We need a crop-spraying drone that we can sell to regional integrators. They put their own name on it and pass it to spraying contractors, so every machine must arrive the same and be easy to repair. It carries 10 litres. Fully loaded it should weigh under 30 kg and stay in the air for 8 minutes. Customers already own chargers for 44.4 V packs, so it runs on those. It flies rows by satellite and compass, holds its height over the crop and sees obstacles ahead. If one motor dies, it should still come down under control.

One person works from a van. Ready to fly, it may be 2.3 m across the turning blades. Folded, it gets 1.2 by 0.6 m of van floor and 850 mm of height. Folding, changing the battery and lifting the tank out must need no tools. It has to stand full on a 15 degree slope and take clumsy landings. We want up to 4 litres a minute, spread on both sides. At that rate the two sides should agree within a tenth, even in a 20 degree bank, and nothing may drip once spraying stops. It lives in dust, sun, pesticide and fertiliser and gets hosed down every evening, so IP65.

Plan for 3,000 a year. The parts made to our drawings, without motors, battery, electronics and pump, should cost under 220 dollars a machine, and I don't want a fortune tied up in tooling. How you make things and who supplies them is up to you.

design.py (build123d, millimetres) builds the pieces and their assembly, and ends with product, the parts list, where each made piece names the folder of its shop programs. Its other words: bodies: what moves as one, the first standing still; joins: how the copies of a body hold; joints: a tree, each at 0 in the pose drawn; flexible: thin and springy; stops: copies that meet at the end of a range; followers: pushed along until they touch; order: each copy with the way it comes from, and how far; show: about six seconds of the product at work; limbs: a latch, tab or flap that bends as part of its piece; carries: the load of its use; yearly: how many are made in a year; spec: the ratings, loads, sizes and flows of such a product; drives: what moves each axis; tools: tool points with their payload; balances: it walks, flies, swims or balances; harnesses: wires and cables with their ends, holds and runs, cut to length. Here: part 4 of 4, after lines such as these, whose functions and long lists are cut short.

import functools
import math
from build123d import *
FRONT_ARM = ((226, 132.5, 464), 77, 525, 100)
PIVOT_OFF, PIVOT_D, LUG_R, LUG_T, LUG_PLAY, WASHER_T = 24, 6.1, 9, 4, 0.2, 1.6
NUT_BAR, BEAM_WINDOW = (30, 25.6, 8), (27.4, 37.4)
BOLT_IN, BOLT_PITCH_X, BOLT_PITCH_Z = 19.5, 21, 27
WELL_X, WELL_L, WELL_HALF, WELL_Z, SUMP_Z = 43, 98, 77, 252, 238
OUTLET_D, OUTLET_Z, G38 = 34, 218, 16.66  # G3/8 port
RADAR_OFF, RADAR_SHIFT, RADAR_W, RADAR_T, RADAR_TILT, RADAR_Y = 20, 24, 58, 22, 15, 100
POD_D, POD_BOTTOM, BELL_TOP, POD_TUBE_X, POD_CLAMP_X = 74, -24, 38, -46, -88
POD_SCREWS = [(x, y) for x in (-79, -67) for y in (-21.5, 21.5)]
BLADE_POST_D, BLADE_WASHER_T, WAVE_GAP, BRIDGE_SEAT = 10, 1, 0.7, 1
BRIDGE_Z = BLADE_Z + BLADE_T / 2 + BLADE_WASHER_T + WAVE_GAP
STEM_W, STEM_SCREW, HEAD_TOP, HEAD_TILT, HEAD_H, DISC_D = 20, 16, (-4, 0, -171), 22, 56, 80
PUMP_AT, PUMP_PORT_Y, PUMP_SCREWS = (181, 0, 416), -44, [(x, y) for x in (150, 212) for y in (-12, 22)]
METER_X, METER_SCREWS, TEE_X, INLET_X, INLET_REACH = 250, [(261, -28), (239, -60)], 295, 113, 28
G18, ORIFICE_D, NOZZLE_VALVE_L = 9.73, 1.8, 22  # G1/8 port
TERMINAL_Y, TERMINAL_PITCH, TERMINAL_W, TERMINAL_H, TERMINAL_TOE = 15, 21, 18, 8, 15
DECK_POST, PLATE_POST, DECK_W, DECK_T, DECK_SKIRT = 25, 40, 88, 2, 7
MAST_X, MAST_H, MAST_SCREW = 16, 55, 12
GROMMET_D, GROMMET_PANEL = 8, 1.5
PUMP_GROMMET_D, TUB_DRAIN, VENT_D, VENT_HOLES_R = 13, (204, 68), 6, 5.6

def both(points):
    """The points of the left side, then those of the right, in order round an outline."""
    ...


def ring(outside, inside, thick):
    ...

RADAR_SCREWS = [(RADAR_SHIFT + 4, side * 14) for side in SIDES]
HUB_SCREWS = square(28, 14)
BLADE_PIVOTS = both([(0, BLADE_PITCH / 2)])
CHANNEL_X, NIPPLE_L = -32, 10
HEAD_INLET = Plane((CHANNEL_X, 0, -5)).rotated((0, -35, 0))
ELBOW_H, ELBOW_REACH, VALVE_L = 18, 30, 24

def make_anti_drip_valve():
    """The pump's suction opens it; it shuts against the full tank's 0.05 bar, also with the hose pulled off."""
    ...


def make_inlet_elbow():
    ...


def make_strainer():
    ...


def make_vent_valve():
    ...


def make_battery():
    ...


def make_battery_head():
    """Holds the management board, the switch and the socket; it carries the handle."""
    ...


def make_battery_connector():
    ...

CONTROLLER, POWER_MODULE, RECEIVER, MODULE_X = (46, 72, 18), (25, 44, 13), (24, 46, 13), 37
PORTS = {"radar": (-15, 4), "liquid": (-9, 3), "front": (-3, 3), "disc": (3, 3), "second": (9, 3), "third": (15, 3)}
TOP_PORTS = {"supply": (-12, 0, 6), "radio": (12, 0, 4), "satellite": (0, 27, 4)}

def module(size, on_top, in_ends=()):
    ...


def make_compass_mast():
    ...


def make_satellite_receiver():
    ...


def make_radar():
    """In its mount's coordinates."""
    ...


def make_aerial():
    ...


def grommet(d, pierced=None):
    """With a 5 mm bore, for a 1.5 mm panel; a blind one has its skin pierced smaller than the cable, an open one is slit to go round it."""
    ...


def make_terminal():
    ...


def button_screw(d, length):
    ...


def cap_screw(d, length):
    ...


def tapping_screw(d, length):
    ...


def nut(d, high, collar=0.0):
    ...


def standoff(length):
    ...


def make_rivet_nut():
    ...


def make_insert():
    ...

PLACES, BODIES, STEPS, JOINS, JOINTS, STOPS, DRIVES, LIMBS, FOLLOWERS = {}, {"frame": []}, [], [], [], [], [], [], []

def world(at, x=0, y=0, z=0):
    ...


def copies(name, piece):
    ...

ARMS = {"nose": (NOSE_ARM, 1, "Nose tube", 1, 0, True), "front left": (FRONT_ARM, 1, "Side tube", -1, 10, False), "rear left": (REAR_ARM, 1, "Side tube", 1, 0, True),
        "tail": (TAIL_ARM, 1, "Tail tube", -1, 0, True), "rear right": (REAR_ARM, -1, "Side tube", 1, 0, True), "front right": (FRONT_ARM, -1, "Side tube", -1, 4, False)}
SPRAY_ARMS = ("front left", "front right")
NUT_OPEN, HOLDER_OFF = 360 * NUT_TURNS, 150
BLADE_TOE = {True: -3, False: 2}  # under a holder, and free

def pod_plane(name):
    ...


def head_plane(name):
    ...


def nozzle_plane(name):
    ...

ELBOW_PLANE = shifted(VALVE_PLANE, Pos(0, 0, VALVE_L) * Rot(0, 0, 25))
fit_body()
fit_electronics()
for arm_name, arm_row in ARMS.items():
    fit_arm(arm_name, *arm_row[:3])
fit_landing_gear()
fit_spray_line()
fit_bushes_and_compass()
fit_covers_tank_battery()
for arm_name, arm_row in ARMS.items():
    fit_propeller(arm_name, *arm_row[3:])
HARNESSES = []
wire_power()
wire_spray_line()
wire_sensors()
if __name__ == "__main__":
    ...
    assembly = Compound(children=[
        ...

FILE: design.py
        *copies("Inlet elbow", make_inlet_elbow()),  # Inlet elbow
        *copies("Strainer", make_strainer()),  # Strainer
        *copies("Vent valve", make_vent_valve()),  # Vent valve
        *copies("Battery", make_battery()),  # Battery
        *copies("Battery head", make_battery_head()),  # Battery head
        *copies("Battery connector", make_battery_connector()),  # Battery connector
        *copies("Flight controller", module(CONTROLLER, TOP_PORTS.values(), PORTS.values())),  # Flight controller
        *copies("Power module", module(POWER_MODULE, [(0, 0, 6)])),  # Power module
        *copies("Receiver", module(RECEIVER, [(0, 0, 4)])),  # Receiver
        *copies("Satellite receiver", make_satellite_receiver()),  # Satellite receiver
        *copies("Compass mast", make_compass_mast()),  # Compass mast
        *copies("Obstacle radar", make_radar()),  # Obstacle radar
        *copies("Ground radar", make_radar()),  # Ground radar
        *copies("Aerial", make_aerial()),  # Aerial
        *copies("Grommet", grommet(PUMP_GROMMET_D)),  # Grommet
        *copies("Blind grommet", grommet(GROMMET_D, 2.6)),  # Blind grommet
        *copies("Rivet nut", make_rivet_nut()),  # Rivet nut
        *copies("Anti drip valve", make_anti_drip_valve()),  # Anti drip valve
        *copies("Terminal", make_terminal()),  # Terminal
        *copies("Deck post", standoff(DECK_POST)),  # Deck post
        *copies("Plate post", standoff(PLATE_POST)),  # Plate post
        *copies("Insert", make_insert()),  # Insert
        *copies("Screw", button_screw(3, 8)),  # Screw
        *copies("Short screw", button_screw(3, 6)),  # Short screw
        *copies("Beam screw", button_screw(4, 16)),  # Beam screw
        *copies("Bracket bolt", button_screw(3, 10)),  # Bracket bolt
        *copies("Guide screw", button_screw(3, 12)),  # Guide screw
        *copies("Seat nut", nut(4, 3.2, 1.8)),  # Seat nut
        *copies("Small nut", nut(3, 2.4, 1.6)),  # Small nut
        *copies("Pivot washer", ring(12, 6.4, WASHER_T)),  # Pivot washer
        *copies("Sealing washer", ring(7, 3.2, 0.5)),  # Sealing washer
        *copies("End pivot bolt", button_screw(6, 50)),  # End pivot bolt
        *copies("Side pivot bolt", button_screw(6, 55)),  # Side pivot bolt
        *copies("Pivot nut", nut(6, 5.2, 1.8)),  # Pivot nut
        *copies("Root bolt", button_screw(5, 55)),  # Root bolt
        *copies("Root washer", ring(10, 5.3, 1)),  # Root washer
        *copies("Root nut", nut(5, 4.7, 1.5)),  # Root nut
        *copies("Aerial nut", nut(6, 3)),  # Aerial nut
        *copies("Terminal screw", button_screw(6, 8)),  # Terminal screw
        *copies("Clamp screw", cap_screw(3, 12)),  # Clamp screw
        *copies("Pinch screw", cap_screw(3, 14)),  # Pinch screw
        *copies("Skid bolt", cap_screw(3, 30)),  # Skid bolt
        *copies("Crossbar bolt", cap_screw(3, 22)),  # Crossbar bolt
        *copies("Seat pinch screw", cap_screw(4, 16)),  # Seat pinch screw
        *copies("Hub screw", cap_screw(3, 10)),  # Hub screw
        *copies("Blade bolt", cap_screw(5, 16)),  # Blade bolt
        *copies("Blade washer", ring(20, 10.2, BLADE_WASHER_T)),  # Blade washer
        *copies("Wave washer", ring(20, 10.5, 0.5)),  # Wave washer
        *copies("Long tapping screw", tapping_screw(2.9, 13)),  # Long tapping screw
        *copies("Tapping screw", tapping_screw(2.9, 9.5)),  # Tapping screw
        *copies("Pump screw", tapping_screw(4.2, 13)),  # Pump screw
        *copies("Seat screw", tapping_screw(4.2, 16)),  # Seat screw
    ])


def thread(male, d, pitch, start, end):
    return {"male": male, "d": d, "pitch": pitch, "from": list(start), "to": list(end)}


def tapped(d, pitch, spots, z0, z1):
    return [thread(False, d, pitch, (x, y, z0), (x, y, z1)) for x, y in spots]


def post_threads(length):
    return [thread(True, 3, 0.5, (0, 0, 0), (0, 0, -6)), *tapped(3, 0.5, [(0, 0)], length, length - 8)]


BLACK, ORANGE, ANODISED = "#161618 plastic", "#ee8a0c plastic", "#151517 anodised"
STAINLESS = {"material": "stainless steel 304", "finish": "stainless steel"}
POWER_SET = "power set for 30 mm tube: brushless outrunner motor 6215, 180 KV, with 80 A controller and lamp, 44 V"
SPRAY_HEAD = "centrifugal spray head with brushless motor and driver, 44 V 60 W, 80 mm disc"
PUMP = "diaphragm pump with brushless motor and driver, 44 V 110 W, 5 L/min, 3.5 bar, IP67"
BATTERY = "smart lithium battery 12S 44.4 V 16000 mAh with protection board, thermistor, fuse and switch"
RADAR_THREADS = [thread(False, 3, 0.5, (RADAR_OFF, y, z), (RADAR_OFF + 7, y, z)) for y, z in RADAR_SCREWS]

HOVER_THRUST = 44.5
# The liquid's way between the hoses: out of the tank, through pump, meter and tee, and through each valve and head
PASSAGES = [(0.05, (WELL_X, 0, WELL_Z + 20), world(ELBOW_PLANE, ELBOW_REACH - 4, 0, ELBOW_H), 1),
            (3.5, (INLET_X, PUMP_PORT_Y, PUMP_AT[2] - INLET_REACH + 4), (TEE_X, PUMP_PORT_Y + 16, PUMP_AT[2]), 4),
            *((3, world(nozzle_plane(name), z=NOZZLE_VALVE_L - 4), world(head_plane(name), -13, 0, -45), 1.5) for name in SPRAY_ARMS)]
SPREAD = {f"{name} blade {k}": 90 + BLADE_TOE[row[5]] for name, row in ARMS.items() for k in (1, 2)}


def running(turns, spraying):
    rotors = {name + " rotor": 360 * turns * row[3] for name, row in ARMS.items()}
    return {**rotors, **({"pump": 1440, "front left disc": 2160, "front right disc": -2160} if spraying else {})}


product = {
    "name": "Six-rotor crop-spraying drone, 10 litres",
    "yearly": 3000,
    "pieces": {
        "Front frame": {"folder": "front_frame", "material": "PA6-GF30", "finish": BLACK},
        "Rear frame": {"folder": "rear_frame", "material": "PA6-GF30", "finish": BLACK},
        "Side beam": {"folder": "side_beam", "material": "aluminium 6063-T6", "finish": ANODISED},
        "Nut bar": {"folder": "nut_bar", "material": "aluminium 6061-T6", "finish": "aluminium", "threads": [thread(False, 4, 0.7, (x, -NUT_BAR[1] / 2, 0), (x, NUT_BAR[1] / 2, 0)) for x in (-BOLT_PITCH_X / 2, BOLT_PITCH_X / 2)]},
        "Left beam bush": {"folder": "left_beam_bush", "material": "rubber EPDM", "finish": "black rubber"},
        "Right beam bush": {"folder": "right_beam_bush", "material": "rubber EPDM", "finish": "black rubber"},
        "Nose bush": {"folder": "nose_bush", "material": "rubber EPDM", "finish": "black rubber"},
        "Front arm bush": {"folder": "front_arm_bush", "material": "rubber EPDM", "finish": "black rubber"},
        "Battery latch": {"folder": "battery_latch", "material": "PA6-GF30", "finish": BLACK},
        "Tank guide": {"folder": "tank_guide", "material": "PA6", "finish": BLACK},
        "Partition": {"folder": "partition", "material": "aluminium 5052-H32", "finish": ANODISED},
        "Battery shelf": {"folder": "battery_shelf", "material": "aluminium 5052-H32", "finish": ANODISED},
        "Connector bracket": {"folder": "connector_bracket", "material": "aluminium 5052-H32", "finish": ANODISED},
        "Front clip": {"folder": "front_clip", "material": "PA6-GF30", "finish": BLACK},
        "Rear clip": {"folder": "rear_clip", "material": "PA6-GF30", "finish": BLACK},
        "Side root": {"folder": "side_root", "material": "PA6-GF30", "finish": BLACK},
        "End root": {"folder": "end_root", "material": "PA6-GF30", "finish": BLACK},
        "Arm sleeve": {"folder": "arm_sleeve", "material": "PA6-GF30", "finish": BLACK},
        "Lock nut": {"folder": "lock_nut", "material": "PA6-GF30", "finish": BLACK},
        "Front cover": {"folder": "front_cover", "material": "ASA", "finish": ORANGE},
        "Rear cover": {"folder": "rear_cover", "material": "ASA", "finish": ORANGE},
        "Cover gasket": {"folder": "cover_gasket", "material": "rubber EPDM", "finish": "black rubber"},
        "Left corner cap": {"folder": "left_corner_cap", "material": "ASA", "finish": BLACK},
        "Right corner cap": {"folder": "right_corner_cap", "material": "ASA", "finish": BLACK},
        "Tank": {"folder": "tank", "material": "HDPE", "finish": "#eceae4 plastic"},
        "Filler cap": {"folder": "filler_cap", "material": "PP", "finish": BLACK},
        "Filler seal": {"folder": "filler_seal", "material": "rubber EPDM", "finish": "black rubber"},
        "Outlet cap": {"folder": "outlet_cap", "material": "PP", "finish": BLACK, "threads": tapped(G38, 1.337, [(0, 0)], 0, 11)},
        "Left leg seat": {"folder": "left_leg_seat", "material": "PA6-GF30", "finish": BLACK},
        "Right leg seat": {"folder": "right_leg_seat", "material": "PA6-GF30", "finish": BLACK},
        "Leg": {"folder": "leg", "material": "aluminium 6061-T6", "finish": ANODISED},
        "Skid": {"folder": "skid", "material": "aluminium 6061-T6", "finish": ANODISED},
        "Crossbar": {"folder": "crossbar", "material": "aluminium 6061-T6", "finish": ANODISED},
        "Skid tee": {"folder": "skid_tee", "material": "PA6-GF30", "finish": BLACK},
        "Crossbar tee": {"folder": "crossbar_tee", "material": "PA6-GF30", "finish": BLACK},
        "Skid foot": {"folder": "skid_foot", "material": "rubber EPDM", "finish": "black rubber"},
        "Radar mount": {"folder": "radar_mount", "material": "PA6-GF30", "finish": BLACK},
        "Camera mount": {"folder": "camera_mount", "material": "PA6-GF30", "finish": BLACK},
        "Spray stem": {"folder": "spray_stem", "material": "PA6-GF30", "finish": BLACK},
        "Hose clip": {"folder": "hose_clip", "material": "PA6", "finish": BLACK},
        "Blade holder": {"folder": "blade_holder", "material": "TPU", "finish": BLACK},
        "Distribution board": {"folder": "distribution_board", "material": "FR4", "finish": "black plastic"},
        "Deck": {"folder": "deck", "material": "PC-ABS V0", "finish": BLACK},
        "Upper plate": {"folder": "upper_plate", "material": "ABS", "finish": BLACK},
        "Side tube": {"bought": "carbon fibre tube 30 x 27, cut to 476", "material": "carbon fibre", "finish": "#202124 plastic", "grams": 98},
        "Nose tube": {"bought": "carbon fibre tube 30 x 27, cut to 339", "material": "carbon fibre", "finish": "#202124 plastic", "grams": 70},
        "Tail tube": {"bought": "carbon fibre tube 30 x 27, cut to 365", "material": "carbon fibre", "finish": "#202124 plastic", "grams": 75},
        "Motor base": {"bought": POWER_SET, "material": "aluminium 6061-T6", "finish": ANODISED, "grams": 175, "threads": tapped(3, 0.5, POD_SCREWS, -0.6, -7) + tapped(3, 0.5, both([(0, STEM_SCREW)]), POD_BOTTOM, POD_BOTTOM + 8)},
        "Speed controller": {"bought": POWER_SET, "material": "FR4", "finish": "black plastic", "grams": 55},
        "Position lamp": {"bought": POWER_SET, "material": "PC", "finish": "white plastic", "grams": 5},
        "Stator": {"bought": POWER_SET, "material": "electrical steel", "finish": "copper", "grams": 190},
        "Motor bearing": {"bought": POWER_SET, "material": "bearing steel 100Cr6", "finish": "steel", "grams": 9},
        "Motor bell": {"bought": POWER_SET, "material": "aluminium 6061-T6", "finish": ANODISED, "grams": 135, "threads": tapped(3, 0.5, HUB_SCREWS, BELL_TOP, 33)},
        "Propeller hub": {"bought": "folding propeller hub, 10 mm posts 46 apart", "material": "aluminium 6061-T6", "finish": ANODISED, "grams": 27, "threads": tapped(5, 0.8, BLADE_PIVOTS, BRIDGE_Z + BRIDGE_SEAT, BELL_TOP)},
        "Bridge plate": {"bought": "bridge plate of a folding propeller hub", "material": "aluminium 6061-T6", "finish": ANODISED, "grams": 10},
        "Blade CW": {"bought": "folding propeller blade 24 x 8 inch, clockwise", "material": "carbon-filled nylon", "finish": "#2b2d2e plastic", "grams": 32},
        "Blade CCW": {"bought": "folding propeller blade 24 x 8 inch, anticlockwise", "material": "carbon-filled nylon", "finish": "#2b2d2e plastic", "grams": 32},
        "Spray head": {"bought": SPRAY_HEAD, "material": "PA6-GF30", "finish": BLACK, "grams": 150, "threads": [*tapped(3, 0.5, both([(0, STEM_SCREW)]), 0, -8), thread(False, G18, 0.907, world(HEAD_INLET, z=NIPPLE_L), world(HEAD_INLET, z=NIPPLE_L - 7))]},
        "Spray disc": {"bought": SPRAY_HEAD, "material": "acetal (POM)", "finish": "#55595c plastic", "grams": 55},
        "Pump": {"bought": PUMP, "material": "PA6-GF30", "finish": BLACK, "grams": 298},
        "Pump rotor": {"bought": PUMP, "material": "steel", "finish": "steel", "grams": 75},
        "Flow meter": {"bought": "turbine flow meter 0.3 to 6 L/min, 5 V, 12 mm push-in socket and stem", "material": "acetal (POM)", "finish": BLACK, "grams": 35},
        "Hose tee": {"bought": "push-in reducing tee 8-12-8, 10 bar", "material": "PBT", "finish": BLACK, "grams": 14},
        "Hose stub": {"bought": "PU hose 12 x 9, cut to 38", "material": "TPU", "finish": BLACK, "grams": 2.3},
        "Ear clamp": {"bought": "one-ear hose clamp 12 mm", **STAINLESS, "grams": 1.5},
        "Nozzle valve": {"bought": "anti-drip check valve G1/8 with O-ring and 1.8 mm orifice, 8 mm push-in, opens at 0.3 bar", "material": "PP", "finish": BLACK, "grams": 5, "threads": [thread(True, G18, 0.907, (0, 0, 0), (0, 0, -6))]},
        "Outlet elbow": {"bought": "push-in elbow G3/8, 12 mm tube, 10 bar", "material": "PBT", "finish": BLACK, "grams": 40, "threads": [thread(True, G38, 1.337, (0, 0, 0), (0, 0, -8))]},
        "Inlet elbow": {"bought": "push-in union elbow, 12 mm tube, 10 bar", "material": "PBT", "finish": BLACK, "grams": 16},
        "Strainer": {"bought": "thimble strainer with rubber sealing rim, 33 mm", "material": "rubber EPDM", "finish": "black rubber", "grams": 4},
        "Vent valve": {"bought": "umbrella vent valve for a 6 mm hole", "material": "silicone", "finish": "black rubber", "grams": 0.4},
        "Battery": {"bought": BATTERY, "material": "lithium polymer cells in a PC case", "finish": BLACK, "grams": 4150},
        "Battery head": {"bought": BATTERY, "material": "PC-ABS V0", "finish": ORANGE, "grams": 350},
        "Battery connector": {"bought": "two-pole battery connector, floating 10 mm contacts, 180 A, 400 A for seconds, anti-spark, flange mount, with leads", "material": "PA6", "finish": ORANGE, "grams": 48},
        "Flight controller": {"bought": "agricultural flight controller with gyros, accelerometers and barometer, and a mode that lands six rotors after a motor failure, 5 V 3 W", "material": "aluminium 6061-T6", "finish": ANODISED, "grams": 87},
        "Power module": {"bought": "power module 12S to 5 V 3 A, fused", "material": "aluminium 6061-T6", "finish": ANODISED, "grams": 36},
        "Receiver": {"bought": "2.4 GHz control and data receiver, 5 V 1 W", "material": "ABS", "finish": "dark grey plastic", "grams": 18},
        "Satellite receiver": {"bought": "satellite receiver with compass, 5 V 0.5 W", "material": "ABS", "finish": BLACK, "grams": 45},
        "Compass mast": {"bought": f"pedestal for a satellite receiver, {MAST_H} mm", "material": "PA6", "finish": BLACK, "grams": 14.6, "threads": tapped(3, 0.5, both([(0, MAST_SCREW)]), 0, 6)},
        "Obstacle radar": {"bought": "24 GHz obstacle radar, 5 V 2 W, IP67", "material": "PC", "finish": "#3a3d40 plastic", "grams": 95, "threads": RADAR_THREADS},
        "Ground radar": {"bought": "24 GHz ground radar, 5 V 2 W, IP67", "material": "PC", "finish": BLACK, "grams": 95, "threads": RADAR_THREADS},
        "Aerial": {"bought": "2.4 GHz rod aerial with sealed M6 bulkhead stud", "material": "TPU", "finish": "dark grey plastic", "grams": 9, "threads": [thread(True, 6, 1, (0, 0, 0), (0, 0, 11))]},
        "Grommet": {"bought": "rubber grommet, split, for a 13 mm hole, 13 x 5, 1.5 mm panel", "flexible": True, "material": "rubber EPDM", "finish": "black rubber", "grams": 1},
        "Blind grommet": {"bought": "rubber grommet, blind, for an 8 mm hole, 8 x 5, 1.5 mm panel", "flexible": True, "material": "rubber EPDM", "finish": "black rubber", "grams": 0.5},
        "Rivet nut": {"bought": "blind rivet nut M3, flat head, sheet 0.5-2, steel", "material": "zinc steel", "finish": "zinc steel", "grams": 0.9, "threads": tapped(3, 0.5, [(0, 0)], -4.5, -8.2)},
        "Anti drip valve": {"bought": "in-line check valve G3/8, male to female, with O-ring, opens at 0.15 bar", "material": "PP", "finish": BLACK, "grams": 10, "threads": [thread(True, G38, 1.337, (0, 0, 0), (0, 0, -8)), *tapped(G38, 1.337, [(0, 0)], VALVE_L, VALVE_L - 10)]},
        "Terminal": {"bought": "solder-on power terminal M6, 18 x 18, 350 A", "material": "brass C360", "finish": "tin", "grams": 20, "threads": tapped(6, 1, [(0, 0)], TERMINAL_H, 0)},
        "Deck post": {"bought": "male-female hexagon standoff M3 x 25 + 6", "material": "brass C360", "finish": "nickel", "grams": 5, "threads": post_threads(DECK_POST)},
        "Plate post": {"bought": "male-female hexagon standoff M3 x 40 + 6", "material": "brass C360", "finish": "nickel", "grams": 8, "threads": post_threads(PLATE_POST)},
        "Insert": {"bought": "INSERT M3x6"},
        "Screw": {"bought": "ISO7380 M3x8", **STAINLESS},
        "Short screw": {"bought": "ISO7380 M3x6", **STAINLESS},
        "Beam screw": {"bought": "ISO7380 M4x16", **STAINLESS},
        "Bracket bolt": {"bought": "ISO7380 M3x10", **STAINLESS},
        "Guide screw": {"bought": "ISO7380 M3x12", **STAINLESS},
        "Seat nut": {"bought": "ISO10511 M4", **STAINLESS},
        "Small nut": {"bought": "ISO10511 M3", **STAINLESS},
        "Pivot washer": {"bought": "ISO7089 M6", **STAINLESS},
        "Sealing washer": {"bought": "NYLON M3"},
        "End pivot bolt": {"bought": "ISO7380 M6x50", **STAINLESS},
        "Side pivot bolt": {"bought": "ISO7380 M6x55", **STAINLESS},
        "Pivot nut": {"bought": "ISO7040 M6", **STAINLESS},
        "Root bolt": {"bought": "ISO7380 M5x55", **STAINLESS},
        "Root washer": {"bought": "ISO7089 M5", **STAINLESS},
        "Root nut": {"bought": "ISO7040 M5", **STAINLESS},
        "Aerial nut": {"bought": "ISO4035 M6", **STAINLESS},
        "Terminal screw": {"bought": "ISO7380 M6x8", **STAINLESS},
        "Clamp screw": {"bought": "ISO4762 M3x12", **STAINLESS},
        "Pinch screw": {"bought": "ISO4762 M3x14", **STAINLESS},
        "Skid bolt": {"bought": "ISO4762 M3x30", **STAINLESS},
        "Crossbar bolt": {"bought": "ISO4762 M3x22", **STAINLESS},
        "Seat pinch screw": {"bought": "ISO4762 M4x16", **STAINLESS},
        "Hub screw": {"bought": "ISO4762 M3x10", **STAINLESS},
        "Blade bolt": {"bought": "ISO4762 M5x16", **STAINLESS},
        "Blade washer": {"bought": "PTFE thrust washer 10.2 x 20 x 1", "material": "PTFE", "finish": "white plastic", "grams": 0.5},
        "Wave washer": {"bought": "DIN137 M10", "material": "stainless spring steel 301", "finish": "stainless steel"},
        "Long tapping screw": {"bought": "TAPPING 2.9x13", **STAINLESS},
        "Tapping screw": {"bought": "TAPPING 2.9x9.5", **STAINLESS},
        "Pump screw": {"bought": "TAPPING 4.2x13", **STAINLESS},
        "Seat screw": {"bought": "TAPPING 4.2x16", **STAINLESS},
    },
    "bodies": BODIES,
    "joins": JOINS,
    "joints": JOINTS,
    "stops": STOPS,
    "limbs": LIMBS,
    "followers": FOLLOWERS,
    "drives": DRIVES,
    "balances": True,  # it flies
    "tools": [{"on": "Tank-1", "at": [60, 0, 530], "payload_kg": 10}],
    "carries": [{"on": ["Tank-1"], "newtons": 100}],
    "harnesses": HARNESSES,
    "order": STEPS,
    "show": [
        {"move": {name + " holder": HOLDER_OFF for name, row in ARMS.items() if row[5]}, "seconds": 0.4},
        {"move": SPREAD, "seconds": 0.8},
        {"move": running(1, False), "seconds": 0.7},
        {"move": running(4, True), "seconds": 2.4, "steady": True},
        {"move": {**dict.fromkeys(SPREAD, 0), **{name + " lock": NUT_OPEN for name in ARMS}}, "seconds": 0.7},
        {"move": {name + " rotor": 360 * 4.5 * ARMS[name][3] for name in SPRAY_ARMS}, "seconds": 0.4},
        {"move": {name + " fold": row[0][3] for name, row in ARMS.items() if name not in SPRAY_ARMS}, "seconds": 0.9},
        {"move": {name + " fold": FRONT_ARM[3] for name in SPRAY_ARMS}, "seconds": 0.9},
    ],
    "spec": {"size": [1478, 1362, None], "grams": 17100, "volts": 44.4, "ip": 65,  # 27.1 kg at take-off, less 10 kg of liquid
             "flows": [{"of": "water", "bar": bar, "in": list(inlet), "out": list(mouth), "bore": bore} for bar, inlet, mouth, bore in PASSAGES],
             "loads": [{"on": f"Motor base-{k + 1}", "newtons": HOVER_THRUST, "way": [0, 0, 1], "at": world(pod_plane(name))} for k, name in enumerate(ARMS)]},
}
